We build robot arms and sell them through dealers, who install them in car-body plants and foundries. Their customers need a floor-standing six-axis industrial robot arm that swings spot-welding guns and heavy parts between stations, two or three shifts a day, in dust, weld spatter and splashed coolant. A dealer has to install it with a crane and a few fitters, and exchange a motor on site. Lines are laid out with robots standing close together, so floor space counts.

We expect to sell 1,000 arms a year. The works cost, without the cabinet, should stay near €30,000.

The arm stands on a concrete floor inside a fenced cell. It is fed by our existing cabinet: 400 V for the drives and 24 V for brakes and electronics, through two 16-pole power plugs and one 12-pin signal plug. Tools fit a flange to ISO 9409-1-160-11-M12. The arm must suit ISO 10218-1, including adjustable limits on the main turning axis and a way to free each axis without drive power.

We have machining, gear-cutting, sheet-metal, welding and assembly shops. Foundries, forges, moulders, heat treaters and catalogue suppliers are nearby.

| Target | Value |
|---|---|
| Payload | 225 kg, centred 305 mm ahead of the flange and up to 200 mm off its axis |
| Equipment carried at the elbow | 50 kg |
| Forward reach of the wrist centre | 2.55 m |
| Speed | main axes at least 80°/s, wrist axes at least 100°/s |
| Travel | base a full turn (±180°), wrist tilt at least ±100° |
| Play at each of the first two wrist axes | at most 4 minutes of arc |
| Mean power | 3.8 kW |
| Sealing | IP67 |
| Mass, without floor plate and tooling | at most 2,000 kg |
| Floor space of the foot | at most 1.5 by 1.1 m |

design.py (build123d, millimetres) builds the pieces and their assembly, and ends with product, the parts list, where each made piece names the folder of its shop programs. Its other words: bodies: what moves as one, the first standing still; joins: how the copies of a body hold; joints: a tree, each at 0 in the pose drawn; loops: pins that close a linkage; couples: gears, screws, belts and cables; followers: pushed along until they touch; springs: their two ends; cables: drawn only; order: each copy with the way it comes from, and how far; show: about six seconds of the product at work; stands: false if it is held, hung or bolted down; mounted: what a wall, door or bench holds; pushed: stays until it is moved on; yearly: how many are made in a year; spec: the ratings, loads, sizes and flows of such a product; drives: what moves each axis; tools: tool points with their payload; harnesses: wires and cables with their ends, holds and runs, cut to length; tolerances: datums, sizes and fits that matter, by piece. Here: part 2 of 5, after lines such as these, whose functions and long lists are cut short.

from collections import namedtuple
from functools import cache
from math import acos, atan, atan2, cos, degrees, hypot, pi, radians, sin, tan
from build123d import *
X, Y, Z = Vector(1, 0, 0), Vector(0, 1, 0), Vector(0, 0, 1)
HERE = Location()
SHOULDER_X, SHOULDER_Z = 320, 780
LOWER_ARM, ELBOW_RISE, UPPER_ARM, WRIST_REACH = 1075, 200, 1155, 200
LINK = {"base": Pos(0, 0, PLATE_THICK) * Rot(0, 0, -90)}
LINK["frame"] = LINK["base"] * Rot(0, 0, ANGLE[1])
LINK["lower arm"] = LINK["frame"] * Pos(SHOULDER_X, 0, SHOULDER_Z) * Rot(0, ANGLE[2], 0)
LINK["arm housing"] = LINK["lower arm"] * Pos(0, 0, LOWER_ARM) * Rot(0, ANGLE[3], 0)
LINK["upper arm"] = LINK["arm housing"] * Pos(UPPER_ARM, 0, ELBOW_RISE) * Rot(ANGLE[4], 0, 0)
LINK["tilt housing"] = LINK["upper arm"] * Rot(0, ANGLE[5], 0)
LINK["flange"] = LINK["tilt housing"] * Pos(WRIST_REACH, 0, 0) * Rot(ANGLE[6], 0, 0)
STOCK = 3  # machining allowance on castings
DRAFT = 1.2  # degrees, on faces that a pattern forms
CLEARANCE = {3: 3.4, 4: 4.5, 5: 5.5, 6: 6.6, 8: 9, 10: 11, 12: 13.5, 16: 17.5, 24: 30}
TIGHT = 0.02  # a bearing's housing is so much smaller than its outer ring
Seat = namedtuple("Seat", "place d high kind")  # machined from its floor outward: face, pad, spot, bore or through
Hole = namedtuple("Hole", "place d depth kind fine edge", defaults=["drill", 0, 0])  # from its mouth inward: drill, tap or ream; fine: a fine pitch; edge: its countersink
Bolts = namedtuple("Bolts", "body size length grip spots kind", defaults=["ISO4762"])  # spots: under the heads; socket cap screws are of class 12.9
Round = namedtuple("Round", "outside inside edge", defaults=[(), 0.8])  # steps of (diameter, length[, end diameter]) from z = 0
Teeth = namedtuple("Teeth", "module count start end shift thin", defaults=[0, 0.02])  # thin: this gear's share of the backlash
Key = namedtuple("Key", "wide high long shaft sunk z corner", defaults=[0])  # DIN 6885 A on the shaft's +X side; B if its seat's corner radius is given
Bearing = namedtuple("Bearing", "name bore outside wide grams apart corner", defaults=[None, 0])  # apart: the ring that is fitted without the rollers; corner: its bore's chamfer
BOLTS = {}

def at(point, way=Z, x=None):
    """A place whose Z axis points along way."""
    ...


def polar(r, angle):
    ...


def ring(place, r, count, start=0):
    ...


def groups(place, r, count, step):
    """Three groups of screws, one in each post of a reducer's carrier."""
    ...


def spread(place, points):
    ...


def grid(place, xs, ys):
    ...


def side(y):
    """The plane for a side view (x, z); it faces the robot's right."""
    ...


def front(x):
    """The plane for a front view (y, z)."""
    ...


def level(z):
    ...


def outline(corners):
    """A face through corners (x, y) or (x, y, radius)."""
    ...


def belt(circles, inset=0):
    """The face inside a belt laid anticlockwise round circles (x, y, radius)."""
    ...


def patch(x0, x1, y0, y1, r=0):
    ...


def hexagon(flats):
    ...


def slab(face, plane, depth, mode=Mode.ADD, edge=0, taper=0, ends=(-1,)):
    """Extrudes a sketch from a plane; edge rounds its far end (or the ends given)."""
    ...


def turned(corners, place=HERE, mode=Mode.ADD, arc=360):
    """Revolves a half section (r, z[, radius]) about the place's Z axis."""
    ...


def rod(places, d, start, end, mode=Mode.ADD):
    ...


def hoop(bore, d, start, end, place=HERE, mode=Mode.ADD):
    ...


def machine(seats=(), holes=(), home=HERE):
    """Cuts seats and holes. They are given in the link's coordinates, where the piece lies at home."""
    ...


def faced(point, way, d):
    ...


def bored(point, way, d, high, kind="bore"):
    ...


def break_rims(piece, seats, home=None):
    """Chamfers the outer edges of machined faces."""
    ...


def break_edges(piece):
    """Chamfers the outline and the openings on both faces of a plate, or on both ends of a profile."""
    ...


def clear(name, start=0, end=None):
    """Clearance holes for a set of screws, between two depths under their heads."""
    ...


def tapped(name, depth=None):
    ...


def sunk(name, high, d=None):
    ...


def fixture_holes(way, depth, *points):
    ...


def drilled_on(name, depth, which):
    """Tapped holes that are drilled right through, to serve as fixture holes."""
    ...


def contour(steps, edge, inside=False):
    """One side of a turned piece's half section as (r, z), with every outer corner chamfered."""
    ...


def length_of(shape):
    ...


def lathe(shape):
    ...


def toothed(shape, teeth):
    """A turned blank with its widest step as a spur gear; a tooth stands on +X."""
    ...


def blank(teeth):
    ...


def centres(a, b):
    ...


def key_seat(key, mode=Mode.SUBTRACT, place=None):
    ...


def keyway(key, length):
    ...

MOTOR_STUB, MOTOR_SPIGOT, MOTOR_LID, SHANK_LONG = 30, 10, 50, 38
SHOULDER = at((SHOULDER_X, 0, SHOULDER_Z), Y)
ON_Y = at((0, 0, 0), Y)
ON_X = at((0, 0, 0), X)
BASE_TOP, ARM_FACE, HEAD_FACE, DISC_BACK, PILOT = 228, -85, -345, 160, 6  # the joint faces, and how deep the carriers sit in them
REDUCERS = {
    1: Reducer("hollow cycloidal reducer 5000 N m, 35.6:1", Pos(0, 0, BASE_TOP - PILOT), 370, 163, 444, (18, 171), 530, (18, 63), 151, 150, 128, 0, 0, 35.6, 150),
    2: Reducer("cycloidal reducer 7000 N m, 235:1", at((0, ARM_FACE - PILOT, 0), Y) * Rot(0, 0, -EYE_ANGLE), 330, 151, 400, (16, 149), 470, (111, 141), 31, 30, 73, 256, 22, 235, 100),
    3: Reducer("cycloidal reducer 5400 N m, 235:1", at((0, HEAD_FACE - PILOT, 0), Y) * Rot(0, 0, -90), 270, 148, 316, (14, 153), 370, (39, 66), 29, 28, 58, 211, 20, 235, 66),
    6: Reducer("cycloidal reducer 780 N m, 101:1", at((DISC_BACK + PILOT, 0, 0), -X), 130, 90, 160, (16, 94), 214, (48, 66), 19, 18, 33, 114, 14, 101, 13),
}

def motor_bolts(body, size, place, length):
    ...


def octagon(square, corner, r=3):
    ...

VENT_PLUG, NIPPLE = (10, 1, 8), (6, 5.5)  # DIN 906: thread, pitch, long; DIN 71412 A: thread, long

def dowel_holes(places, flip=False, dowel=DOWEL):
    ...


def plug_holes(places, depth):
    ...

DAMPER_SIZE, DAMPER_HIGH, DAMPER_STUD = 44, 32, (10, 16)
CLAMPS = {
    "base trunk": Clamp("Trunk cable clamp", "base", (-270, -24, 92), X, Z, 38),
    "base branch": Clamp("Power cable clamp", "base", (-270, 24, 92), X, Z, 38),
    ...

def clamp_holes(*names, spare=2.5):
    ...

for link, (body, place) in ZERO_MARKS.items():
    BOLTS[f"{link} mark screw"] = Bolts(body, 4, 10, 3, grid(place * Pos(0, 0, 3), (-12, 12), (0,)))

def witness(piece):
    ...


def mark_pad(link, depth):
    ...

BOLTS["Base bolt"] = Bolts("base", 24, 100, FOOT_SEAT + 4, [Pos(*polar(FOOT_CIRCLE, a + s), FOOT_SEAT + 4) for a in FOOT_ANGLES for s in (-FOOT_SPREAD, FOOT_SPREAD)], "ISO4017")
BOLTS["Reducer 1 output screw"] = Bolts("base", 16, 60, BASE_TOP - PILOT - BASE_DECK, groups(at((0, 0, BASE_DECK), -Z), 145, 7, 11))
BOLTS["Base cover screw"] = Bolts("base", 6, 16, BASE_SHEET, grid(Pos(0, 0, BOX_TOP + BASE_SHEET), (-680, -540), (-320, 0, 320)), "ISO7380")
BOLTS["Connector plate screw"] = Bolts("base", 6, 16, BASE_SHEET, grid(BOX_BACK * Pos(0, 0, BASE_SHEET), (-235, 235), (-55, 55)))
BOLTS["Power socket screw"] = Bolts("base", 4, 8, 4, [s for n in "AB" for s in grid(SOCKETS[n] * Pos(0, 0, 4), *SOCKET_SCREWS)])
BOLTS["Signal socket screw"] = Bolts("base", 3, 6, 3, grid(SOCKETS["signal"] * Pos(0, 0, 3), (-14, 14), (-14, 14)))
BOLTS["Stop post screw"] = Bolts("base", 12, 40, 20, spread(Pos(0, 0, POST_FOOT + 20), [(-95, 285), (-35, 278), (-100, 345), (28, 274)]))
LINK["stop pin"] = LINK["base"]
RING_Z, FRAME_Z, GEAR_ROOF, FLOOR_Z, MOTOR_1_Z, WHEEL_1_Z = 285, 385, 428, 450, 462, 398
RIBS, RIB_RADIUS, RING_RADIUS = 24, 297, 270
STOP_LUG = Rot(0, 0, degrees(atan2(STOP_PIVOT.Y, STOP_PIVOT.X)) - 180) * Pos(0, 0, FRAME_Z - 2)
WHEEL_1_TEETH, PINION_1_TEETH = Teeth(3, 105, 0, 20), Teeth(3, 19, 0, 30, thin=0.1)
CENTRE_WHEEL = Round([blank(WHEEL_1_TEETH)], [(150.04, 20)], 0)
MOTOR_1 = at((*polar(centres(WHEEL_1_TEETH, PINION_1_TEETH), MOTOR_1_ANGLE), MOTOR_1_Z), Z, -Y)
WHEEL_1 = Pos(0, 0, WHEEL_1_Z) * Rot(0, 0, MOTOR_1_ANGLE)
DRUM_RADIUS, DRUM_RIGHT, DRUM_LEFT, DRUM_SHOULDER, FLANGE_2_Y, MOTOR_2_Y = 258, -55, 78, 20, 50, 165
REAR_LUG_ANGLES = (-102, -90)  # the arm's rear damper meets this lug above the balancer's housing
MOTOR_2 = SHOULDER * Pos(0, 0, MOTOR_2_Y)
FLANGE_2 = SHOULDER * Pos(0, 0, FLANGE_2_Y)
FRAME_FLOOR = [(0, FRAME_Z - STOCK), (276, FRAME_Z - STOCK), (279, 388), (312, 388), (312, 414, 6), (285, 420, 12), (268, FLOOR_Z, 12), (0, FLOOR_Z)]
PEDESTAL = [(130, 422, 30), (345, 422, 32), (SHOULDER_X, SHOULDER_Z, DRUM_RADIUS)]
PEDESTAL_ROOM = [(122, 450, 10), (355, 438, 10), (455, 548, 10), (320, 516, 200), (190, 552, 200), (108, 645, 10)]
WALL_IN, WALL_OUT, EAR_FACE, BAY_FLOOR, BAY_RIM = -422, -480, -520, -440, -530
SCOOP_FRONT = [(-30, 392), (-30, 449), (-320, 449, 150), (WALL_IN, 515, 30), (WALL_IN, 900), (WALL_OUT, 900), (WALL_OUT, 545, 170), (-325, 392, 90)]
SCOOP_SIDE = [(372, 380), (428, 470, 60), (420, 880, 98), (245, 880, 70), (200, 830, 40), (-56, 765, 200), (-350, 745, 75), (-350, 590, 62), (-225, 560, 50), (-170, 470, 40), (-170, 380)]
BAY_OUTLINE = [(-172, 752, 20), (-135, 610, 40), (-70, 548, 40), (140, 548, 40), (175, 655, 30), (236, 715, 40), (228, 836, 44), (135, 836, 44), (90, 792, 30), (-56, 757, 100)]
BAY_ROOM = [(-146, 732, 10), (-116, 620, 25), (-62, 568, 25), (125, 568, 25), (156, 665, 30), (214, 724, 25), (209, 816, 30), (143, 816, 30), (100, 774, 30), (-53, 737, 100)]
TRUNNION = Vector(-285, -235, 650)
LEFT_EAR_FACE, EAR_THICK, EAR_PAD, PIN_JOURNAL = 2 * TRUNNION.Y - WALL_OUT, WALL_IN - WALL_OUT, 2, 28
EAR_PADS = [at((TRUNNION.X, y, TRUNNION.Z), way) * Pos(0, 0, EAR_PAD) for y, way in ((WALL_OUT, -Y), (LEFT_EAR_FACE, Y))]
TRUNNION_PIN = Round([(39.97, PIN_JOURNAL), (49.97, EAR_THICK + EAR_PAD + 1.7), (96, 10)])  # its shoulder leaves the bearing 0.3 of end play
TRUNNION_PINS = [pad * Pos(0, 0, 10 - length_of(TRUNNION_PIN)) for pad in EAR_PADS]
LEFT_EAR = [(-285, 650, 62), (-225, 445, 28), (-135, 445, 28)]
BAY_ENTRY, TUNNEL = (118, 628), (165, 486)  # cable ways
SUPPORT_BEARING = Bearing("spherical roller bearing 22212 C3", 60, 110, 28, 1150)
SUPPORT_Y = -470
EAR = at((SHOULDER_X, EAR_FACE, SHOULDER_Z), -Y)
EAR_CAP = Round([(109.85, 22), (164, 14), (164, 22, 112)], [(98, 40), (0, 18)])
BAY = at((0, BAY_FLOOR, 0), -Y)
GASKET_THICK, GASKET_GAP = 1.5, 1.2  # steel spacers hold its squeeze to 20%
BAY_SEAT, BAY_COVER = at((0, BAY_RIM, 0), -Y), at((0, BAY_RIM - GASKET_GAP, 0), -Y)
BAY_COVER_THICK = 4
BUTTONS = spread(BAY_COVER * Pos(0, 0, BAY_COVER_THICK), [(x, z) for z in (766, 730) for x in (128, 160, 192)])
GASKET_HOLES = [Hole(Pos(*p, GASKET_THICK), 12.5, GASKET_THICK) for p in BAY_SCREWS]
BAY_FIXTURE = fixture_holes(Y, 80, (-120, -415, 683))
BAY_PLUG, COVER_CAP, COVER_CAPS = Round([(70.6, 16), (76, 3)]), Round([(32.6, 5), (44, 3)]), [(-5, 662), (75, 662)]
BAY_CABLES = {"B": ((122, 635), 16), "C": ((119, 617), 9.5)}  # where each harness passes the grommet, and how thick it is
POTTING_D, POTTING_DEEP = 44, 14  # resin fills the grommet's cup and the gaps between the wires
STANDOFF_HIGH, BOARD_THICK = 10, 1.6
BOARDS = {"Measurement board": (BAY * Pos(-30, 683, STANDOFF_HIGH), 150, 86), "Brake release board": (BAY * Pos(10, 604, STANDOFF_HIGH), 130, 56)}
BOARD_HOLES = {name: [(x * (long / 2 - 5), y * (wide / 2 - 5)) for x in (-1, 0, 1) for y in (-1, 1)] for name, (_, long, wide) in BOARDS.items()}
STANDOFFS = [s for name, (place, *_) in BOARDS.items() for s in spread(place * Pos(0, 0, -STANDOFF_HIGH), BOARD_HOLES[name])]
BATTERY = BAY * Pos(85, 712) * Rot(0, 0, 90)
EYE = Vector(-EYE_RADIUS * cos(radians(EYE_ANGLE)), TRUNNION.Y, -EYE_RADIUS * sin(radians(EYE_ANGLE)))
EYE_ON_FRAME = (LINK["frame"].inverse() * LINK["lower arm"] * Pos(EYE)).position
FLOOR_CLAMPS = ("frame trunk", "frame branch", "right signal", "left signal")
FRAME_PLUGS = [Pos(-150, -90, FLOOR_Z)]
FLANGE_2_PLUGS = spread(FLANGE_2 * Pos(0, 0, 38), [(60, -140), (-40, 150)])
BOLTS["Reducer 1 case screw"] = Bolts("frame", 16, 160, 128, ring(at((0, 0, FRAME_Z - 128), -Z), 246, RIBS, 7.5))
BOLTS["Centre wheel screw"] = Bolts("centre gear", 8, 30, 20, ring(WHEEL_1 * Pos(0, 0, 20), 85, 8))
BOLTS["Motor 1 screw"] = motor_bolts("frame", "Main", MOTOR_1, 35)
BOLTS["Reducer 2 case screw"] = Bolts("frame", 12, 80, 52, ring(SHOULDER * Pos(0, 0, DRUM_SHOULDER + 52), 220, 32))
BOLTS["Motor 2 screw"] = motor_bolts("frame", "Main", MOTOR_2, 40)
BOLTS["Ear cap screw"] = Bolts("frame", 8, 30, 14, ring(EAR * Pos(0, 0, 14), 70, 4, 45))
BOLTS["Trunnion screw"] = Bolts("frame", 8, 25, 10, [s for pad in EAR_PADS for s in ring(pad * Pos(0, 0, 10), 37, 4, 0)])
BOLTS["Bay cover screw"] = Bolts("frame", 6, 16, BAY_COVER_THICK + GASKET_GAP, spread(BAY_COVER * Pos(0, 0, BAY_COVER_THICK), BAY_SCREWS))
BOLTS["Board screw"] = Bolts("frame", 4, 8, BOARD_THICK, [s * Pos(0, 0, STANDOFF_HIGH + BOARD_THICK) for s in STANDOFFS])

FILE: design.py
BOLTS["Battery screw"] = Bolts("frame", 4, 10, 3, grid(BATTERY * Pos(0, 0, 3), (-36, 36), (0,)))

GEAR_RING_SEATS = [faced((0, 0, RING_Z), -Z, 620), faced((0, 0, FRAME_Z), Z, 620), bored((0, 0, RING_Z - 0.5), Z, 444, FRAME_Z - RING_Z + 0.5, "through")]
GEAR_RING_HOLES = [*clear("Reducer 1 case screw", 28), *[Hole(Rot(0, 0, 360 * k / RIBS) * at((RIB_RADIUS, 0, 342), X), 12, 20, "tap") for k in range(RIBS) if k != 0.75 * RIBS]]
MOTOR_1_FACE, BAY_FACE, EAR_BOSS_FACE, *EAR_PAD_FACES = FRAME_RIMS = [
    Seat(MOTOR_1, 262, STOCK + 1, "face"), faced((30, BAY_RIM, 690), -Y, 520), faced(EAR.position, -Y, 168), *[Seat(pad, 100, STOCK + 1, "face") for pad in EAR_PADS]]
FRAME_SEATS = [
    faced((0, 0, FRAME_Z), -Z, 570), bored((0, 0, FRAME_Z + 12), -Z, 444, 12), bored((0, 0, GEAR_ROOF + 12), -Z, 150, 12),
    MOTOR_1_FACE, Seat(MOTOR_1 * Pos(0, 0, -24), 130, 24, "bore"), Seat(MOTOR_1 * Pos(0, 0, -36), 80, 12, "through"),  # the step keeps the case screws' holes out of the oil
    bored((SHOULDER_X, DRUM_SHOULDER, SHOULDER_Z), Y, 474, DRUM_LEFT - DRUM_SHOULDER), bored((SHOULDER_X, -18, SHOULDER_Z), Y, 400, DRUM_SHOULDER + 18, "through"),
    BAY_FACE, EAR_BOSS_FACE, bored((SHOULDER_X, SUPPORT_Y, SHOULDER_Z), -Y, SUPPORT_BEARING.outside - TIGHT, SUPPORT_Y - EAR_FACE),
    bored((SHOULDER_X, WALL_IN + 1, SHOULDER_Z), -Y, 100, WALL_IN + 1 - SUPPORT_Y, "through"),
    *[seat for face in EAR_PAD_FACES for deep in [EAR_THICK + EAR_PAD + 1] for seat in (face, Seat(face.place * Pos(0, 0, -deep), 50, deep, "through"))]]
FRAME_HOLES = [
    *tapped("Reducer 1 case screw"), *tapped("Motor 1 screw"), *tapped("Reducer 2 case screw"), *tapped("Ear cap screw"), *tapped("Bay cover screw"),
    *tapped("Trunnion screw"), *tapped("Battery screw"), *tapped("Frame mark screw"), *[Hole(s, 4, 10, "tap") for s in STANDOFFS], *plug_holes(FRAME_PLUGS, 26),
    *clamp_holes(*FLOOR_CLAMPS, "shoulder"), *witness("Frame"),
    *fixture_holes(Z, 80, (-290, 60, 430), (150, 255, 430), (300, -200, 460), (-100, -300, 460), (215, 200, 430), (-205, 215, 430), (330, -300, 460), (60, -310, 460)),
    *fixture_holes(Y, 80, (-305, -415, 725), (-250, -415, 725), (-200, -415, 700), (-200, -415, 640)), *BAY_FIXTURE]


def gear_ring_casting():
    with BuildPart() as gear_ring:
        turned([(219.5, RING_Z - STOCK), (RING_RADIUS - 2, RING_Z - STOCK), (RING_RADIUS, FRAME_Z - 16), (RIB_RADIUS - 2.5, FRAME_Z - 16), (RIB_RADIUS - 2, FRAME_Z - 2),
                (RING_RADIUS, FRAME_Z - 2), (RING_RADIUS - 0.5, FRAME_Z + STOCK), (218, FRAME_Z + STOCK), (217.5, FRAME_Z - 2)])
        for k in range(RIBS):
            slab(patch(255, RIB_RADIUS, -20, 20, 4), Rot(0, 0, 360 * k / RIBS) * Pos(0, 0, FRAME_Z - 2), RING_Z + 6 - FRAME_Z, taper=DRAFT)
        slab(outline([(255, -30), (300, -16), (320, -15, 3), (320, 15, 3), (295, 16, 3), (289, 48), (255, 48)]), STOP_LUG, RING_Z + 6 - FRAME_Z, taper=DRAFT)
    return gear_ring.part


def make_gear_ring():
    with BuildPart() as gear_ring:
        add(gear_ring_casting())
        machine(GEAR_RING_SEATS, GEAR_RING_HOLES)
    return gear_ring.part


def sector(centre, r0, r1, y0, y1, first, last):
    """A stop lug round an axis along Y; angles run from up toward forward."""
    turned([(r0, y0), (r1, y0, 5), (r1, y1, 5), (r0, y1)], centre * Rot(0, 0, first - 90), arc=last - first)


def frame_casting():
    with BuildPart() as frame:
        slab(outline(SCOOP_FRONT), front(-400), 900)
        slab(outline(SCOOP_SIDE), side(0), 600, Mode.INTERSECT)
        turned(FRAME_FLOOR)
        slab(belt(PEDESTAL), side(DRUM_RIGHT), DRUM_RIGHT - DRUM_LEFT, edge=14)
        rod(SHOULDER, 476, -78, DRUM_RIGHT + 5)
        slab(outline([(225, 405, 12), (335, 405, 12), (392, 540, 12), (225, 530, 12)]), side(60), -56, edge=10)  # lifting block
        sector(SHOULDER, 230, 288, -77, -34, 123, 136)
        sector(SHOULDER, 230, STOP_2_RADIUS + DAMPER_SIZE / 2, -62, -30, *REAR_LUG_ANGLES)
        slab(patch(280, 345, -20, 45, 12), level(1020), 26, edge=6)  # boss for a lifting eye
        slab(octagon(188, 14, 10), MOTOR_1 * Pos(0, 0, STOCK), -60)
        slab(belt(LEFT_EAR), side(LEFT_EAR_FACE), EAR_THICK, edge=6, ends=(0, -1))
        slab(outline(BAY_OUTLINE), side(WALL_IN - 8), WALL_IN - 8 - BAY_RIM + STOCK)
        turned([(0, -40), (92, -40), (83, STOCK), (0, STOCK)], EAR)
        rod(EAR_PADS, 97, -10, STOCK)
        mark_pad("Frame", 30)
        rod([hole.place for hole in clamp_holes(*FLOOR_CLAMPS)], 26, -14, 0)
        rod([hole.place for hole in clamp_holes("shoulder")], 26, -40, 0)
        slab(outline(BAY_ROOM), side(BAY_FLOOR), 110, Mode.SUBTRACT)
        rod(spread(BAY, [BAY_ENTRY]), 50, -25, 5, Mode.SUBTRACT)
        rod(BAY * Pos(EYE_ON_FRAME.X, EYE_ON_FRAME.Z), 70, -25, 5, Mode.SUBTRACT)  # the balancer's shaft goes in here
        slab(outline(PEDESTAL_ROOM), side(DRUM_LEFT - 22), DRUM_LEFT - DRUM_RIGHT - 44, Mode.SUBTRACT, edge=8, ends=(0, -1))
        rod(at((TUNNEL[0], 0, TUNNEL[1]), Y), 48, -70, 100, Mode.SUBTRACT)
        turned([(0, 370), (219, 370), (219, FRAME_Z + 11), (221, FRAME_Z + 11), (221, GEAR_ROOF), (64, GEAR_ROOF), (64, 470), (0, 470)], mode=Mode.SUBTRACT)
        hoop(128, 170, FLOOR_Z - 2, FLOOR_Z + 2 + STOCK)
        turned([(0, -90), (204, -90), (204, -60), (222, -52, 8), (222, -26, 8), (204, -17), (0, -17)], SHOULDER, Mode.SUBTRACT)
    return frame.part


def make_frame():
    with BuildPart() as frame:
        add(frame_casting())
        machine(FRAME_SEATS, FRAME_HOLES)
        break_rims(frame, FRAME_RIMS)
    return frame.part


def make_centre_wheel():
    with BuildPart() as wheel:
        toothed(CENTRE_WHEEL, WHEEL_1_TEETH)
        machine(holes=clear("Centre wheel screw"), home=WHEEL_1)
    return wheel.part


def make_gear(shape, teeth, seat=None, way=None):
    """A hobbed blank; seat: the key that its shaft carries; way: the key in its bore."""
    with BuildPart() as gear:
        toothed(shape, teeth)
        if seat:
            key_seat(seat)
        if way:
            keyway(way, length_of(shape))
    return gear.part


FLANGE_2_HIGH = MOTOR_2_Y - FLANGE_2_Y
MOTOR_2_FACE = Seat(MOTOR_2, 270, STOCK + 1, "face")
MOTOR_FLANGE_SEATS = [
    Seat(FLANGE_2 * Rot(180, 0, 0), 500, STOCK + 1, "face"), Seat(FLANGE_2 * Pos(0, 0, 12) * Rot(180, 0, 0), 400, 12, "bore"),
    MOTOR_2_FACE, Seat(MOTOR_2 * Pos(0, 0, -31), 130, 31, "through"), *sunk("Reducer 2 case screw", 6, 22)]
MOTOR_FLANGE_HOLES = [*clear("Reducer 2 case screw", 0, 22), *tapped("Motor 2 screw"), *plug_holes(FLANGE_2_PLUGS, 28)]


def motor_flange_casting():
    with BuildPart() as flange:
        turned([(0, -STOCK), (235, -STOCK), (234.4, 24), (206, 24, 3), (200, 38, 6), (116, 38, 20), (84, 75), (0, 75)])
        slab(octagon(185, 12, 8), level(36), FLANGE_2_HIGH + STOCK - 36, taper=DRAFT)
        turned([(0, -10), (186, -10), (184, 22, 8), (80, 22, 15), (76, FLANGE_2_HIGH - 30, 6), (0, FLANGE_2_HIGH - 30)], mode=Mode.SUBTRACT)
    return flange.part


def make_motor_flange():
    with BuildPart() as flange:
        add(motor_flange_casting())
        machine(MOTOR_FLANGE_SEATS, MOTOR_FLANGE_HOLES, FLANGE_2)
        break_rims(flange, [MOTOR_2_FACE], FLANGE_2)
    return flange.part


EAR_CAP_HOME = EAR * Pos(0, 0, -22)


def make_ear_cap():
    with BuildPart() as cap:
        lathe(EAR_CAP)
        machine(sunk("Ear cap screw", 24, 16), clear("Ear cap screw"), EAR_CAP_HOME)
    return cap.part


def make_bay_cover():
    with BuildPart() as cover:
        slab(outline(BAY_OUTLINE), level(0), BAY_COVER_THICK)
        rod(spread(HERE, COVER_CAPS), 32, 0, BAY_COVER_THICK, Mode.SUBTRACT)
        rod([BAY_COVER.inverse() * b for b in BUTTONS], 16.3, -BAY_COVER_THICK, 0, Mode.SUBTRACT)
        machine(holes=clear("Bay cover screw"), home=BAY_COVER)
        break_edges(cover)
    return cover.part


def make_bay_gasket():
    with BuildPart() as gasket:
        slab(outline(BAY_OUTLINE), level(0), GASKET_THICK)
        slab(outline(BAY_ROOM), level(0), GASKET_THICK, Mode.SUBTRACT)
        machine(holes=GASKET_HOLES)
    return gasket.part


def make_bay_grommet():
    with BuildPart() as grommet:
        rod(Pos(*BAY_ENTRY), 50.6, BAY_FLOOR - WALL_IN, 0)
        rod(Pos(*BAY_ENTRY), 58, BAY_FLOOR - WALL_IN - 2, BAY_FLOOR - WALL_IN)
        rod(Pos(*BAY_ENTRY), POTTING_D, -POTTING_DEEP, 0, Mode.SUBTRACT)
        for spot, d in BAY_CABLES.values():
            rod(Pos(*spot), d, BAY_FLOOR - WALL_IN - 2, 0, Mode.SUBTRACT)
    return grommet.part


def make_grommet_potting():
    with BuildPart() as potting:
        rod(Pos(*BAY_ENTRY), POTTING_D - 0.04, -POTTING_DEEP, 0)
        for spot, d in BAY_CABLES.values():
            rod(Pos(*spot), d, -POTTING_DEEP, 0, Mode.SUBTRACT)
    return potting.part


def make_button_nut():
    with BuildPart() as nut:
        slab(hexagon(19), level(0), 3)
        rod(HERE, 16, 0, 3, Mode.SUBTRACT)
    return nut.part


def make_board(name):
    _, long, wide = BOARDS[name]
    with BuildPart() as board:
        slab(patch(-long / 2, long / 2, -wide / 2, wide / 2), level(0), BOARD_THICK)
        rod(spread(HERE, BOARD_HOLES[name]), 4.3, 0, BOARD_THICK, Mode.SUBTRACT)
    return board.part


def make_standoff():
    with BuildPart() as standoff:
        slab(outline([polar(4, a) for a in range(0, 360, 60)]), level(0), STANDOFF_HIGH)
        rod(HERE, 4, -8, 0)
        rod(HERE, 4, 2, STANDOFF_HIGH, Mode.SUBTRACT)
    return standoff.part


def make_battery():
    with BuildPart() as battery:
        slab(patch(-42, 42, -12, 12, 4), level(0), 3)
        slab(patch(-28, 28, -24, 24, 5), level(0), 32, edge=3)
        rod(grid(HERE, (-36, 36), (0,)), CLEARANCE[4], 0, 3, Mode.SUBTRACT)
    return battery.part


# ------------------------------------------------------------------ balancer: Z runs from the trunnions to the eye
PULL = EYE_ON_FRAME - TRUNNION
LINK["balancer"] = LINK["frame"] * at(TRUNNION, PULL.normalized(), Y)
LINK["balancer rod"] = LINK["balancer"] * Pos(0, 0, PULL.length)
CAN_RADIUS, CAN_WALL, CAN_BACK, CAN_FRONT, CAN_END, CAN_BOSS, CAN_FLANGE = 165, 13, -120, 368, 25, 182, 400
EYE_NECK, ROD_LONG = 75, 526
BALANCER_ROD = Round([(76, 40), (80, ROD_LONG - 40)], [(58, ROD_LONG - 56), (60, 50), (61, 6)])  # M76x2 outside, M60x2 inside
PISTON = Round([(292, 25), (154, 15)], [(76, 34), (77, 6)], 1.2)
GUIDE_TUBE, GUIDE_TUBE_Z = Round([(52.08, 40), (54, 410), (50.08, 40)], [(40, 490)]), -175
GUIDE_BUSH = Round([(57.7, 40)], [(50, 40)], 0.5)
GUIDE_RING = Round([(96.05, CAN_END), (108, 4)], [(80.2, CAN_END + 4)])
CLAMP_RING = Round([(140, 14)], [(108.5, 4), (84, 3), (90, 7)])
TRUNNION_BEARING, TRUNNION_BALL = Bearing("sealed spherical plain bearing GE40 UK-2RS, PTFE-lined", 40, 62, 22, 310), 53
EYE_BEARING = Bearing("spherical roller bearing 22211 C3 W33", 55, 100, 25, 840, corner=1.5)
EYE_SEAL = (65, 85, 8)  # the cover's seal has its lip outward, and lets spent grease out
EYE_SHAFT = Round([(54.06, 45), (54.95, 82.5), (55.02, EYE_BEARING.wide), (64.9, 114), (65.07, 49)])  # it slides in, and is tight only at its seats
EYE_SHOULDER = sum(long for _, long in EYE_SHAFT.outside[:3])  # its fillet is as large as the bearing allows, and is ground with the seat
EYE_SPACER = Round([(64.9, 82)], [(55, 82)])  # backs the bearing as the shaft is pressed in, and carries a seal
EYE_SHANK, EYE_COLLAR = 50, 80  # the shank is M60x2
EYE_CENTRE, EYE_HALF, EYE_ROUND = EYE_SHANK + EYE_NECK, 23, 65
EYE_COVER, EYE_COVER_HOME = Round([(99.9, EYE_HALF - EYE_BEARING.wide / 2 - 0.2), (126, 6)], [(EYE_SEAL[1], EYE_HALF - EYE_BEARING.wide / 2 + 5.8)]), ON_X * Pos(0, 0, EYE_BEARING.wide / 2 + 0.2)
ROD_EYE_HOME, EYE_NIPPLE = Pos(0, 0, -EYE_CENTRE), Pos(0, 0, EYE_ROUND)
PULLER_HOLE = Hole(Pos(0, 0, length_of(EYE_SHAFT)), 20, 30, "tap")  # for the tool that draws the shaft
# The springs pull 30 kN with the arm upright and 61 kN (9200 N m) at 80 degrees; that leaves 6600 N m at most to the drive of axis 2.
SPRING_WIRE = "51CrV4, 1400 MPa"
SPRINGS = {"Outer spring": (288, 34, 6, 594), "Inner spring": (212, 26, 8, 575)}  # outside, wire, active coils, free length
PISTON_Z = -EYE_NECK - ROD_LONG
SPRING_FITTED = CAN_FRONT - CAN_END - (PULL.length + PISTON_Z + 25)
LID_DOWELS = ring(at((0, 0, CAN_BACK), -Z), 182, 2, 0)
# Two M16x1.5 screws, 120 long, go in here in place of the plugs. They push the piston and hold the springs while the eye is hooked on or off
JACKING_HOLES = ring(at((0, 0, -205), -Z), 58, 2, 90)

BOLTS["Balancer lid screw"] = Bolts("balancer", 12, 45, 24, ring(at((0, 0, CAN_BACK - 24), -Z), 182, 12, 15))
BOLTS["Clamp ring screw"] = Bolts("balancer", 6, 25, length_of(CLAMP_RING), ring(Pos(0, 0, CAN_FRONT + length_of(CLAMP_RING)), 62, 4, 45))
BOLTS["Eye cover screw"] = Bolts("balancer rod", 5, 16, 6, ring(ON_X * Pos(0, 0, EYE_HALF + 6), 57, 4, 45))

CAN_FIXTURE = fixture_holes(Z, 30, *[(*polar(107, a), CAN_FRONT) for a in range(0, 360, 90)])
LID_FIXTURE = fixture_holes(-Z, 40, *[(*polar(66, a), -206) for a in range(45, 360, 90)])
BALANCER_HOUSING_SEATS = [faced((0, 0, CAN_BACK), -Z, 420), faced((0, 0, CAN_FRONT), Z, 170), bored((0, 0, CAN_FRONT - CAN_END - 1), Z, 96, CAN_END + 1, "through"),
                          *[seat for way in (X, -X) for floor in [CAN_BOSS - TRUNNION_BEARING.wide] for seat in (
                              faced(way * CAN_BOSS, way, 110), bored(way * floor, way, TRUNNION_BEARING.outside - TIGHT, TRUNNION_BEARING.wide), Seat(at(way * (floor - 3.5), way), 48, 3.5, "spot"))]]
BALANCER_HOUSING_HOLES = [*tapped("Balancer lid screw"), *tapped("Clamp ring screw"), *dowel_holes(LID_DOWELS),
                          *CAN_FIXTURE]
BALANCER_LID_SEATS = [faced((0, 0, CAN_BACK), Z, 420), faced((0, 0, GUIDE_TUBE_Z + 40), Z, 100), bored((0, 0, GUIDE_TUBE_Z - 1), Z, 52, 41), *sunk("Balancer lid screw", 8, 22)]
BALANCER_LID_HOLES = [*clear("Balancer lid screw"), *dowel_holes(LID_DOWELS, True), *plug_holes(JACKING_HOLES, 38), *LID_FIXTURE]


def balancer_housing_casting():
    bore, nose = CAN_RADIUS - CAN_WALL, CAN_FRONT - 2
    with BuildPart() as housing:
        turned([(0, CAN_BACK - STOCK), (CAN_FLANGE / 2, CAN_BACK - STOCK), (CAN_FLANGE / 2, -90, 4), (CAN_RADIUS, -82, 8), (CAN_RADIUS, nose, 14), (78, nose), (75, CAN_FRONT + STOCK), (0, CAN_FRONT + STOCK)])
        for way in (X, -X):
            turned([(0, 130), (53, 130), (51, CAN_BOSS + STOCK), (0, CAN_BOSS + STOCK)], at((0, 0, 0), way))
        turned([(0, -130), (bore, -130), (bore, CAN_FRONT - CAN_END, 5), (0, CAN_FRONT - CAN_END)], mode=Mode.SUBTRACT)
    return housing.part


def make_balancer_housing():
    with BuildPart() as housing:
        add(balancer_housing_casting())
        machine(BALANCER_HOUSING_SEATS, BALANCER_HOUSING_HOLES)
    return housing.part


def balancer_lid_casting():
    rim, hub = CAN_BACK + STOCK, GUIDE_TUBE_Z + 40 + STOCK
    with BuildPart() as lid:
        turned([(0, -205), (85, -205, 60), (166, -165, 10), (168, -147), (199, -147, 3), (200, rim), (153, rim), (151, -156, 8), (82, -189, 30), (44, -189, 8), (41, hub), (0, hub)])
        for place in JACKING_HOLES:
            turned([(0, -10), (19, -10), (17, -34), (0, -34)], place)
    return lid.part


def make_balancer_lid():
    with BuildPart() as lid:
        add(balancer_lid_casting())
        machine(BALANCER_LID_SEATS, BALANCER_LID_HOLES)
    return lid.part


ROD_EYE_SEATS = [faced((EYE_HALF, 0, EYE_CENTRE), X, 128), bored((-EYE_BEARING.wide / 2, 0, EYE_CENTRE), X, EYE_BEARING.outside - TIGHT, EYE_HALF + EYE_BEARING.wide / 2),
                 bored((-EYE_HALF - 1, 0, EYE_CENTRE), X, EYE_SEAL[1], EYE_HALF + 1 - EYE_BEARING.wide / 2, "through")]
ROD_EYE_HOLES = [*tapped("Eye cover screw"), Hole(EYE_NIPPLE, NIPPLE[0], 13, "tap")]


def rod_eye_casting():
    with BuildPart() as eye:
        turned([(0, 0), (28.5, 0), (30, 1.5), (30, EYE_SHANK), (EYE_COLLAR / 2, EYE_SHANK), (EYE_COLLAR / 2, 58), (0, 62)])
        for way in (1, -1):
            slab(belt([(0, 84, 31), (0, EYE_CENTRE, EYE_ROUND)]), front(0), way * (EYE_HALF - 1), taper=DRAFT)
        turned([(0, 0), (EYE_ROUND - 1, 0), (EYE_ROUND - 2, EYE_HALF + STOCK), (0, EYE_HALF + STOCK)], at((0, 0, EYE_CENTRE), X))
        turned([(0, EYE_SHANK), (30, EYE_SHANK), (30, 54), (20, 65), (0, 65)])
    return eye.part


def make_rod_eye():
    with BuildPart() as eye:
        add(rod_eye_casting())
        machine(ROD_EYE_SEATS)
        machine(holes=ROD_EYE_HOLES, home=ROD_EYE_HOME)
    return eye.part


def make_eye_cover():
    with BuildPart() as cover:
        lathe(EYE_COVER)
        machine(holes=clear("Eye cover screw"), home=EYE_COVER_HOME)
    return cover.part


def make_trunnion_ball():
    with BuildPart() as ball:
        Sphere(TRUNNION_BALL / 2 - 0.02)
        hoop(TRUNNION_BEARING.bore, TRUNNION_BEARING.outside, -PIN_JOURNAL / 2, PIN_JOURNAL / 2, mode=Mode.INTERSECT)
    return ball.part


def make_trunnion_race():
    with BuildPart() as race:
        rod(HERE, TRUNNION_BEARING.outside, -TRUNNION_BEARING.wide / 2, TRUNNION_BEARING.wide / 2)
        Sphere(TRUNNION_BALL / 2, mode=Mode.SUBTRACT)
    return race.part


def make_eye_shaft():
    with BuildPart() as shaft:
        lathe(EYE_SHAFT)
        fillet(shaft.edges().filter_by_position(Axis.Z, EYE_SHOULDER - 0.01, EYE_SHOULDER + 0.01).sort_by(SortBy.RADIUS)[0], EYE_BEARING.corner)
        machine(holes=[PULLER_HOLE])
    return shaft.part


def make_spring(name):
    outside, wire, *_ = SPRINGS[name]
    with BuildPart() as spring:
        hoop(outside - 2 * wire, outside, 0, SPRING_FITTED)
    return spring.part


def make_clamp_ring():
    with BuildPart() as clamp_ring:
        lathe(CLAMP_RING)
        machine(holes=clear("Clamp ring screw"), home=Pos(0, 0, CAN_FRONT))
    return clamp_ring.part


def make_trunnion_pin():
    with BuildPart() as pin:
        lathe(TRUNNION_PIN)
        machine(holes=clear("Trunnion screw")[:4], home=TRUNNION_PINS[0])
    return pin.part


# ------------------------------------------------------------------ lower arm
ARM_ROWS = [  # z, rear, front, right, left, the front right bevel along x and y, and how far the right and left sides lean left at the rear
    (-186, -72, 60, -411, -100, 24, 26, 0, 0), (-150, -138, 115, -412, -100, 30, 32, 0, 0), (-90, -190, 160, -413, -100, 40, 40, 0, 0),
    (-20, -203, 186, -414, -100, 48, 50, 0, 0), (60, -175, 199, -414, -100, 52, 62, 0, 0), (130, -108, 208, -415, -100, 54, 72, 4, 0),
    (190, -56, 215, -426, -100, 55, 88, 18, 0), (260, -38, 218, -462, -101, 55, 110, 22, 0), (360, -58, 210, -502, -104, 55, 130, 14, 0),
    (470, -92, 193, -527, -124, 55, 130, 4, 0), (570, -120, 175, -544, -185, 55, 115, 0, 0), (660, -140, 165, -555, -268, 55, 100, 0, 15),
    (780, -162, 164, -561, -324, 55, 90, 0, 50), (900, -180, 170, -555, -352, 52, 80, 0, 0), (1000, -190, 182, -526, -356, 48, 62, 0, 0),
    (1075, -192, 190, -494, -356, 42, 50, 0, 0), (1150, -177, 177, -462, -356, 36, 36, 0, 0), (1215, -132, 132, -434, -356, 30, 26, 0, 0),
    (1262, -50, 50, -418, -356, 22, 20, 0, 0)]
ARM_WALL, SLOT_LEFT, SLOT_RIGHT, CUP_FLOOR, CUP_D = 13, -140, -362, -380, 272
ARM_BLENDS = (26, 10, 10, 14, 14)
ARM_SLOT = [(270, 25), (120, 25, 40), (0, 190, 40), (-270, 190), (-270, -270), (270, -270)]
ELBOW = at((0, 0, LOWER_ARM), Y)
SUPPORT_SHAFT, SUPPORT_SHAFT_Y = Round([(70.08, 50), (80, 52), (60.02, 32)]), -366  # its collar stands clear of the bearing, since the reducer locates the arm
STOP_2_RADIUS, STOP_2_Y, STOP_2_ANGLES = 284, -66, (-15, 33)
STOP_3_RADIUS, STOP_3_Y, STOP_3_ANGLES = 234, -314, (199, 214)
# A bay in the arm's wall: the front damper of axis 3 is screwed in here, and the housing's lug follows it in
DAMPER_BAY = ELBOW * Rot(0, 0, STOP_3_ANGLES[0] - 90) * patch(STOP_3_RADIUS - 36, STOP_3_RADIUS + 36, -80, 0, 8)
DAMPERS = [centre * Rot(0, 0, a - 90) * at((r, 0, y), way) for centre, r, y, angles in ((ON_Y, STOP_2_RADIUS, STOP_2_Y, STOP_2_ANGLES), (ELBOW, STOP_3_RADIUS, STOP_3_Y, STOP_3_ANGLES)) for a, way in zip(angles, (-Y, Y))]
HOSE_CLAMP = at((0, -566, 900), -Y)
ARM_BOSSES = [at((x, -98, 410), Y) for x in (40, 160)]
ARM_PADS = [at((x, y, z), -Y) for x, y, z in ((-45, -526, 440), (110, -526, 440), (-100, -564, 760), (80, -564, 760))]

BOLTS["Reducer 2 output screw"] = Bolts("lower arm", 16, 160, 130, groups(REDUCERS[2].place * Pos(0, 0, 130), 132, 6, 11.5))
BOLTS["Reducer 3 output screw"] = Bolts("lower arm", 16, 55, HEAD_FACE - PILOT - CUP_FLOOR, groups(at((0, CUP_FLOOR, LOWER_ARM), -Y, Z), 104, 5, 15.5))
BOLTS["Hose clamp screw"] = Bolts("lower arm", 8, 25, 10, grid(HOSE_CLAMP * Pos(0, 0, 10), (-62, 62), (0,)))

LOWER_ARM_SEATS = [
    faced((0, ARM_FACE, 0), Y, 372), bored((0, ARM_FACE - PILOT, 0), Y, 330.04, PILOT), faced((0, HEAD_FACE, LOWER_ARM), Y, 336), bored((0, HEAD_FACE - PILOT, LOWER_ARM), Y, 270.04, PILOT),
    faced((0, -416, 0), -Y, 130), bored((0, SLOT_RIGHT + 1, 0), -Y, 70, 55, "through"), *sunk("Reducer 3 output screw", 5),
    bored((EYE.X, SLOT_RIGHT + 1, EYE.Z), -Y, 65, 54, "through"), bored((EYE.X, SLOT_LEFT - 1, EYE.Z), Y, 54, ARM_FACE - SLOT_LEFT + 1, "through")]
LOWER_ARM_HOLES = [
    *tapped("Reducer 2 output screw"), *clear("Reducer 3 output screw"), *tapped("Hose clamp screw"), *clamp_holes("arm foot", "arm head", spare=5), *witness("Lower arm"),
    *[Hole(p, DAMPER_STUD[0], DAMPER_STUD[1] + 3, "tap") for p in DAMPERS], *[Hole(p, 8, 40, "tap") for p in ARM_BOSSES + ARM_PADS],
    *fixture_holes(Y, 84, (-95, -86, -190), (130, -86, -168), (-120, -86, 175), (100, -40, 278), (0, -350, 1251), (-100, -265, 760))]


def even(rows, count):
    """Rows at even steps along the arm, on curves that pass through the given ones without overshoot."""
    steps = [hypot(b[0] - a[0], max(abs(v - u) for u, v in zip(a[1:5], b[1:5]))) for a, b in zip(rows, rows[1:])]
    rates = [[(v - u) / h for u, v in zip(a, b)] for a, b, h in zip(rows, rows[1:], steps)]
    slopes = [rates[0], *([2 * p * q / (p + q) if p * q > 0 else 0 for p, q in zip(a, b)] for a, b in zip(rates, rates[1:])), rates[-1]]
    for i in range(count):
        s, k = i * sum(steps) / (count - 1), 0
        while k < len(steps) - 1 and s > steps[k]:
            s, k = s - steps[k], k + 1
        t, h = s / steps[k], steps[k]
        yield [(1 + 2 * t) * (1 - t) ** 2 * a + t * (1 - t) ** 2 * h * p + t * t * (3 - 2 * t) * b + t * t * (t - 1) * h * q for a, b, p, q in zip(rows[k], rows[k + 1], slopes[k], slopes[k + 1])]


def arm_section(z, rear, ahead, right, left, bevel_x, bevel_y, right_lean, left_lean):
    corners = [Vector(x, y, z) for x, y in ((rear, right + right_lean), (ahead - bevel_x, right), (ahead, right + bevel_y), (ahead, left), (rear, left + left_lean))]
    blends = [Edge.make_bezier(b + (a - b).normalized() * size, b, b + (c - b).normalized() * size) for a, b, c, size in zip([corners[-1], *corners], corners, [*corners[1:], corners[0]], ARM_BLENDS)]
    return Face(Wire([e for blend, following in zip(blends, [*blends[1:], blends[0]]) for e in (blend, Edge.make_line(blend @ 1, following @ 0))]))


def arm_room_rows(wall=ARM_WALL):
    for before, row, after in zip(ARM_ROWS[2:], ARM_ROWS[3:-3], ARM_ROWS[4:]):
        rear, ahead, right, left = (row[k] + wall * hypot(1, (after[k] - before[k]) / (after[0] - before[0])) * (1 if k % 2 else -1) for k in range(1, 5))
        forked = row[0] < 200
        yield row[0], max(rear, -60) if forked else rear, ahead, SLOT_RIGHT + 5 if forked else right, SLOT_LEFT - 5 if forked else left, row[5] - 8, row[6] - (25 if forked else 8), 0 if forked else row[7], row[8]


def lower_arm_casting():
    with BuildPart() as arm:
        loft([arm_section(*row) for row in even(ARM_ROWS, 28)])
        turned([(0, -112), (222, -112, 6), (222, -90), (182, -88), (180, ARM_FACE + STOCK), (0, ARM_FACE + STOCK)], ON_Y)
        rod(ON_Y, 120, -400, -416 - STOCK)
        rod(ELBOW, 326, -370, HEAD_FACE + STOCK)
        sector(ON_Y, STOP_2_RADIUS - 12, STOP_2_RADIUS + 30, -112, STOP_2_Y + 22, *STOP_2_ANGLES)
        sector(ELBOW, STOP_3_RADIUS - 22, STOP_3_RADIUS + 48, -352, STOP_3_Y + 22, *STOP_3_ANGLES)  # it reaches past the damper's bay
        slab(patch(50, 160, -200, -150, 12), level(566), 22)  # shelf
        slab(patch(-80, 80, -28, 28, 10), HOSE_CLAMP, -18)
        rod(ARM_BOSSES + ARM_PADS, 28, -16, 0)
        slab(outline(ARM_SLOT), side(SLOT_LEFT), SLOT_LEFT - SLOT_RIGHT, Mode.SUBTRACT)
        loft([arm_section(*row) for row in even(list(arm_room_rows()), 20)], mode=Mode.SUBTRACT)
        rod(ON_Y, 210, -122, -70, Mode.SUBTRACT)
        with BuildPart():  # the cup's wall ends inside the arm's sloping right wall
            rod(ELBOW, CUP_D + 28, -365, -570)
            slab(outline([(-360, 900), (-360, 1262), *[(row[3] + 7, row[0]) for row in ARM_ROWS[:-7:-1]]]), front(-200), 400, Mode.INTERSECT)
        turned([(0, -600), (CUP_D / 2, -600), (CUP_D / 2, CUP_FLOOR - STOCK, 10), (45, CUP_FLOOR - STOCK), (40, CUP_FLOOR - 14), (0, CUP_FLOOR - 14)], ELBOW, Mode.SUBTRACT)
        slab(patch(-46, 112, 720, 885, 55), side(-240), 145, Mode.SUBTRACT)  # the harness leaves here
        extrude(Pos(0, -240, 0) * DAMPER_BAY, 145, -Y, mode=Mode.SUBTRACT)
        slab(patch(55, 135, 478, 540, 30), side(-100), 105, Mode.SUBTRACT)
    return arm.part


def make_lower_arm():
    with BuildPart() as arm:
        add(lower_arm_casting())
        machine(LOWER_ARM_SEATS, LOWER_ARM_HOLES)
    return arm.part


# ------------------------------------------------------------------ arm housing and axis 4
TUBE_AXIS = at((0, 0, ELBOW_RISE), X)
# The pinion shafts of axes 4 and 5 run in eccentric bushes. Both bushes of a shaft are turned alike until its pinion has 0.02 of play
# in the output wheel, and are then glued. With the play of the faster meshes, that leaves 1 minute of arc on axis 4 and 3 on axis 5
ECCENTRIC, BUSH_SEAT, SET_THIN = 0.15, 64, 0.01
END_PLAY, END_BAND = 0.5, 0.1  # of each gear shaft between its two NJ bearings, and plus or minus on each length that sets it
WHEEL_4_TEETH, PINION_SHAFT_4_TEETH = Teeth(2.5, 116, 0, 35, -0.3, SET_THIN), Teeth(2.5, 15, 53, 92, 0.3, SET_THIN)
FIRST_WHEEL_4_TEETH, PINION_4_TEETH = Teeth(1.5, 112, 0, 22), Teeth(1.5, 18, 0, 26, thin=0.06)
SHAFT_4_Y = centres(WHEEL_4_TEETH, PINION_SHAFT_4_TEETH)
MOTOR_4_Y = SHAFT_4_Y + centres(FIRST_WHEEL_4_TEETH, PINION_4_TEETH)
NOSE, CASE_FRONT, CASE_FLOOR, CASE_JOINT, CASE_BACK = 237, -125, -146, -205, -272
DRUM_3_RADIUS, DRUM_3_RIM, DRUM_3_SHOULDER, MOTOR_3_Y = 204, -338, -285, -140
MOTOR_3 = at((0, MOTOR_3_Y, 0), Y)
MOTOR_4 = at((CASE_FRONT, MOTOR_4_Y, ELBOW_RISE), X, -Y)
SHAFT_4 = TUBE_AXIS * Pos(SHAFT_4_Y, 0)
GEAR_CASE = [(0, ELBOW_RISE, 186), (MOTOR_4_Y - 12, ELBOW_RISE, 122)]
GEAR_ROOM_INSET = 24
HOUSING_WEB = [(-272, -120, 130, 40, 150), (-185, -130, 186, -20, 240), (-40, -122, 212, 100, 290)]  # y, then rear, front, bottom, top

TUBE_BARREL = [(0, CASE_FLOOR), (108, CASE_FLOOR), (108, 105, 30), (128, 140, 20), (128, NOSE - 8), (122, NOSE + STOCK), (0, NOSE + STOCK)]
FRONT_BEARING_4, REAR_BEARING_4 = Bearing("taper roller bearing 32930", 150, 210, 38, 3900), Bearing("taper roller bearing 32926", 130, 180, 32, 2400)
SHAFT_BEARING, SMALL_BEARING = Bearing("cylindrical roller bearing NJ205 C3", 25, 52, 15, 140, "inner"), Bearing("cylindrical roller bearing NJ202 C3", 15, 35, 11, 50, "inner")
ECCENTRIC_BUSH = Round([(BUSH_SEAT - 0.03, SHAFT_BEARING.wide)], [(SHAFT_BEARING.outside - 0.5, SHAFT_BEARING.wide)], 0.6)  # before its bore is ground off centre
BUSH_PIN_HOLES = [Hole(p, 3, SHAFT_BEARING.wide + 1) for p in ring(Pos(0, 0, SHAFT_BEARING.wide), 29, 2, 90)]  # for the pin spanner
FRONT_BEARING_X, REAR_BEARING_X, TUBE_END = 185, -150, -270
WRIST_BACK = -515
# The wheel stands 2 short of the tube's shoulder, so the lock nut preloads the taper bearings through it. It is set while it is warm;
# its shrink fit then holds 4000 N m
TUBE = Round([(110, 21), (120, 24), (124.09, 77), (130.04, 329), (150.05, 42), (180, 18), (186, 374), (240, 25), (175.84, 6)],
             [(84, 125), (84, 30, 96), (96, 330), (96, 45, 160), (160, 386)], 1.5)
TUBE_WINDOW = (-100, 100, -35, 35, 28)  # under each tube plate: a hand reaches the wrist's plugs and the clamps
WRIST_DOWELS = ring(at((WRIST_BACK, 0, 0), -X), 106, 1, 90)
TUBE_HOME = at((TUBE_END - UPPER_ARM, 0, 0), X)
WHEEL_4 = Round([blank(WHEEL_4_TEETH), (152, 43)], [(124, 78)])  # its hub reaches past the first wheel
PINION_SHAFT_4 = Round([(25.02, 15), (30.05, 38), blank(PINION_SHAFT_4_TEETH), (30, 6 - END_PLAY), (25.02, 15)], edge=0.5)
FIRST_WHEEL_4 = Round([blank(FIRST_WHEEL_4_TEETH), (46, 7)], [(30, 29)], 0.5)
PINION_4 = Round([blank(PINION_4_TEETH), (22.5, 11), (20.03, SHANK_LONG)], edge=0.5)  # it meshes close to the motor's bearing
TUBE_KEY, SHAFT_4_KEY = Key(32, 18, 32, 124, 11, 70, 7), Key(8, 7, 25, 30, 4, 38)
GEAR_COVER_FACE = at((CASE_JOINT, 0, ELBOW_RISE), -X, Y)
GEAR_COVER_DOWELS = spread(GEAR_COVER_FACE, [polar(174, 160), (MOTOR_4_Y - 12 + polar(110, 25)[0], polar(110, 25)[1])])
GEAR_COVER_PLUGS = spread(GEAR_COVER_FACE * Pos(0, 0, CASE_JOINT - CASE_BACK), [(-40, 115), (110, -95)])
HOUSING_PLUGS = [at((x, -175, z), Y) for x, z in ((130, -65), (-135, -45), (30, -140))]  # fill, level and drain
BOX_BRACKET, PANEL = at((110, 0, 328), Z), at((-60, -175, -140), Y)
TUBE_PLATES = [at((-778, way * 97, 0), Y * way) for way in (1, -1)]

BOLTS["Reducer 3 case screw"] = Bolts("arm housing", 12, 50, 27, ring(at((0, DRUM_3_SHOULDER - 27, 0), -Y), 172, 24, 7.5))
BOLTS["Motor 3 screw"] = motor_bolts("arm housing", "Arm", MOTOR_3, 40)
BOLTS["Motor 4 screw"] = motor_bolts("arm housing", "Arm", MOTOR_4, 35)
BOLTS["Gear cover screw"] = Bolts("arm housing", 8, 45, 28, spread(GEAR_COVER_FACE * Pos(0, 0, 28), [
    *[polar(174, a) for a in (90, 135, 180, 225, 270)], (165, 136), (165, -136), *[(MOTOR_4_Y - 12 + x, y) for x, y in (polar(110, a) for a in (-60, 0, 60))]]))
BOLTS["Wrist screw"] = Bolts("upper arm", 12, 50, 25, ring(at((WRIST_BACK - 25, 0, 0), -X), 106, 12, 15))
BOLTS["Tube plate screw"] = Bolts("upper arm", 5, 10, 2, [s for p in TUBE_PLATES for s in spread(p * Pos(0, 0, 2), [(-108, 0), (108, 0), (0, -41.5), (0, 41.5)])], "ISO7380")
BOLTS["Box bracket screw"] = Bolts("arm housing", 8, 20, 5, grid(BOX_BRACKET * Pos(0, 0, 5), (-15,), (-40, 40)))
BOLTS["Panel screw"] = Bolts("arm housing", 8, 16, 5, spread(PANEL * Pos(0, 0, 5), [(30, -25), (30, 25)]))


def bearing_pocket(mouth, way, bearing):
    """A blind seat with a relief under the inner ring; that of a pinion shaft takes an eccentric bush."""
    floor = Vector(mouth) - way * bearing.wide
    centre, d = (floor + Z * ECCENTRIC, BUSH_SEAT) if bearing == SHAFT_BEARING else (floor, bearing.outside - TIGHT)
    return [bored(centre, way, d, bearing.wide), Seat(at(centre - way * 2, way), round(0.8 * bearing.outside), 2, "spot")]


DRUM_3_FACE, MOTOR_4_FACE = ARM_HOUSING_RIMS = [faced((0, DRUM_3_RIM, 0), -Y, 408), Seat(MOTOR_4, 240, STOCK + 1, "face")]
ARM_HOUSING_SEATS = [
    DRUM_3_FACE, bored((0, DRUM_3_SHOULDER, 0), -Y, 374, DRUM_3_SHOULDER - DRUM_3_RIM), bored((0, -254, 0), -Y, 316, -254 - DRUM_3_SHOULDER, "through"),
    Seat(MOTOR_3, 236, STOCK + 1, "pad"), bored((0, -165, 0), Y, 110, 25, "through"),
    faced((CASE_JOINT, 100, ELBOW_RISE), -X, 620), bored((REAR_BEARING_X + 32, 0, ELBOW_RISE), -X, REAR_BEARING_4.outside - TIGHT, 28),
    faced((-152, SHAFT_4_Y, ELBOW_RISE), -X, 90), *bearing_pocket((-152, SHAFT_4_Y, ELBOW_RISE), -X, SHAFT_BEARING),
    faced((NOSE, 0, ELBOW_RISE), X, 270), bored((NOSE - 13, 0, ELBOW_RISE), X, 215, 13), bored((FRONT_BEARING_X, 0, ELBOW_RISE), X, FRONT_BEARING_4.outside - TIGHT, 39),
    MOTOR_4_FACE, Seat(MOTOR_4 * Pos(0, 0, -22), 110, 22, "through")]
ARM_HOUSING_HOLES = [
    *tapped("Reducer 3 case screw"), *tapped("Motor 3 screw"), *tapped("Motor 4 screw"), *tapped("Gear cover screw"), *dowel_holes(GEAR_COVER_DOWELS),
    *tapped("Box bracket screw"), *tapped("Panel screw"), *tapped("Elbow mark screw"), *plug_holes(HOUSING_PLUGS, 24), *clamp_holes("elbow"), *witness("Arm housing"),
    *[Hole(at((-75, y, 328), Z), 12, 18, "tap") for y in (-40, 40)], *drilled_on("Gear cover screw", 82, (0, 3, 4, 5, 6, 8)), *drilled_on("Motor 3 screw", 56, range(4))]


def arm_housing_casting():
    with BuildPart() as housing:
        turned([(0, DRUM_3_RIM - STOCK), (199, DRUM_3_RIM - STOCK), (199, -290), (DRUM_3_RADIUS, -284), (DRUM_3_RADIUS, -175, 16), (0, -175)], ON_Y)
        loft([side(y) * patch(*row, 30) for y, *row in HOUSING_WEB], ruled=True)
        slab(patch(-180, 122, -130, 122, 40), side(MOTOR_3_Y - 2), -200, Mode.SUBTRACT)  # room for motor 3
        turned(TUBE_BARREL, TUBE_AXIS)
        slab(belt(GEAR_CASE), front(CASE_JOINT - STOCK), CASE_FRONT - 2 - CASE_JOINT + STOCK, edge=10)
        slab(octagon(174, 11, 8), MOTOR_4 * Pos(0, 0, STOCK), -22)
        slab(octagon(172, 15, 8), MOTOR_3 * Pos(0, 0, STOCK), -45)
        for x in (-75, 95):  # pads for extra equipment
            slab(patch(x - 25, x + 25, -60, 60, 10), level(270), 58)
        sector(ON_Y, 190, 250, -334, -292, 43, 54)
        sector(ON_Y, 190, 256, -334, -185, 112, 129)
        slab(outline([(196, -10), (232, -96, 5), (180, -80)]), side(-200), 60, edge=4, ends=(0, -1))  # the lug's buttress
        slab(belt([(320, 135, 16), (358, 108, 11)]), front(-190), 30, edge=4, ends=(0, -1))  # ear on the gear case
        for a in (64, 79, 94):  # notches in the drum's shoulder
            slab(patch(-8, 8, -295, -272, 7), ON_Y * Rot(0, 0, a - 90) * at((199.5, 0, 0), X), 10, Mode.SUBTRACT)
        mark_pad("Elbow", 12)
        loft([side(y + 20 * (y < -200)) * patch(a + 24, b - 24, max(c + 24, 150), max(d - 22, 180), 12) for y, a, b, c, d in [(-165, -118, 176, 0, 240), HOUSING_WEB[2]]], mode=Mode.SUBTRACT)
        turned([(0, -160), (84, -160), (84, -105), (90, -95), (90, 120), (99, 150), (99, 200), (0, 200)], TUBE_AXIS, Mode.SUBTRACT)
        turned([(0, -255), (162, -255), (164, -246), (184, -240, 6), (184, -194, 8), (60, -194), (60, -164), (0, -164)], ON_Y, Mode.SUBTRACT)
        slab(belt([(135, 60, 24), (112, 104, 24)]), side(-166), 30, Mode.SUBTRACT, edge=8, ends=(0,))  # cores out the root of the web
        slab(belt(GEAR_CASE, GEAR_ROOM_INSET), front(CASE_JOINT - 10), CASE_FLOOR - CASE_JOINT + 10, Mode.SUBTRACT, edge=5)
        rod(SHAFT_4, 82, -152 - STOCK, -140)
        # Bosses keep the screws' holes out of the oil
        rod([h.place for h in tapped("Motor 4 screw") if h.place.position.Y < MOTOR_4_Y], 28, -34, -10)
        rod([h.place for h in tapped("Panel screw")], 16, -22.5, -10)
    return housing.part


def make_arm_housing():
    with BuildPart() as housing:
        add(arm_housing_casting())
        machine(ARM_HOUSING_SEATS, ARM_HOUSING_HOLES)
        break_rims(housing, ARM_HOUSING_RIMS)
    return housing.part


GEAR_COVER_SEATS = [
    faced((CASE_JOINT, 100, ELBOW_RISE), X, 620), faced((-235, SHAFT_4_Y, ELBOW_RISE), X, 92), *bearing_pocket((-235, SHAFT_4_Y, ELBOW_RISE), X, SHAFT_BEARING),
    bored((CASE_BACK + 4, 0, ELBOW_RISE), X, 130, 16), *sunk("Gear cover screw", 40, 18)]
GEAR_COVER_HOLES = [*clear("Gear cover screw"), *dowel_holes(GEAR_COVER_DOWELS, True), *plug_holes(GEAR_COVER_PLUGS, 18), *clamp_holes("gear cover")]


def gear_cover_casting():
    with BuildPart() as cover:
        loft([front(x) * belt(GEAR_CASE, inset) for x, inset in ((CASE_JOINT + STOCK, 0), (-228, 1), (CASE_BACK, 26))], ruled=True)
        loft([front(x) * belt(GEAR_CASE, inset) for x, inset in ((CASE_JOINT + STOCK, GEAR_ROOM_INSET), (-234, GEAR_ROOM_INSET + 1.5), (CASE_BACK + 13, 38))], ruled=True, mode=Mode.SUBTRACT)
        turned([(0, -265), (82, -265), (80, CASE_BACK + 20), (0, CASE_BACK + 20)], TUBE_AXIS)
        turned([(0, -265), (43, -265), (41, -235 + STOCK), (0, -235 + STOCK)], SHAFT_4)
        turned([(0, -265), (14, -265), (12, -243), (0, -243)], at((0, *CLAMPS["gear cover"].point[1:]), X))
        turned([(0, -280), (57, -280), (59, -240), (0, -240)], TUBE_AXIS, Mode.SUBTRACT)
    return cover.part


def make_gear_cover():
    with BuildPart() as cover:
        add(gear_cover_casting())
        machine(GEAR_COVER_SEATS, GEAR_COVER_HOLES)
    return cover.part


TUBE_HOLES = [*clear("Wrist screw"), *dowel_holes(WRIST_DOWELS, True), *tapped("Tube plate screw"), *clamp_holes("tube", "coupling", spare=5), *witness("Upper arm tube")]


def tube_windows():
    for place in TUBE_PLATES:
        slab(patch(-117, 117, -49, 49, 40), TUBE_HOME.inverse() * place * Pos(0, 0, -19), 19, taper=DRAFT)
        slab(patch(*TUBE_WINDOW), TUBE_HOME.inverse() * place, -35, Mode.SUBTRACT, taper=-DRAFT)
    turned([(0, 0), *contour(TUBE.inside, TUBE.edge, True), (0, length_of(TUBE))], mode=Mode.SUBTRACT)
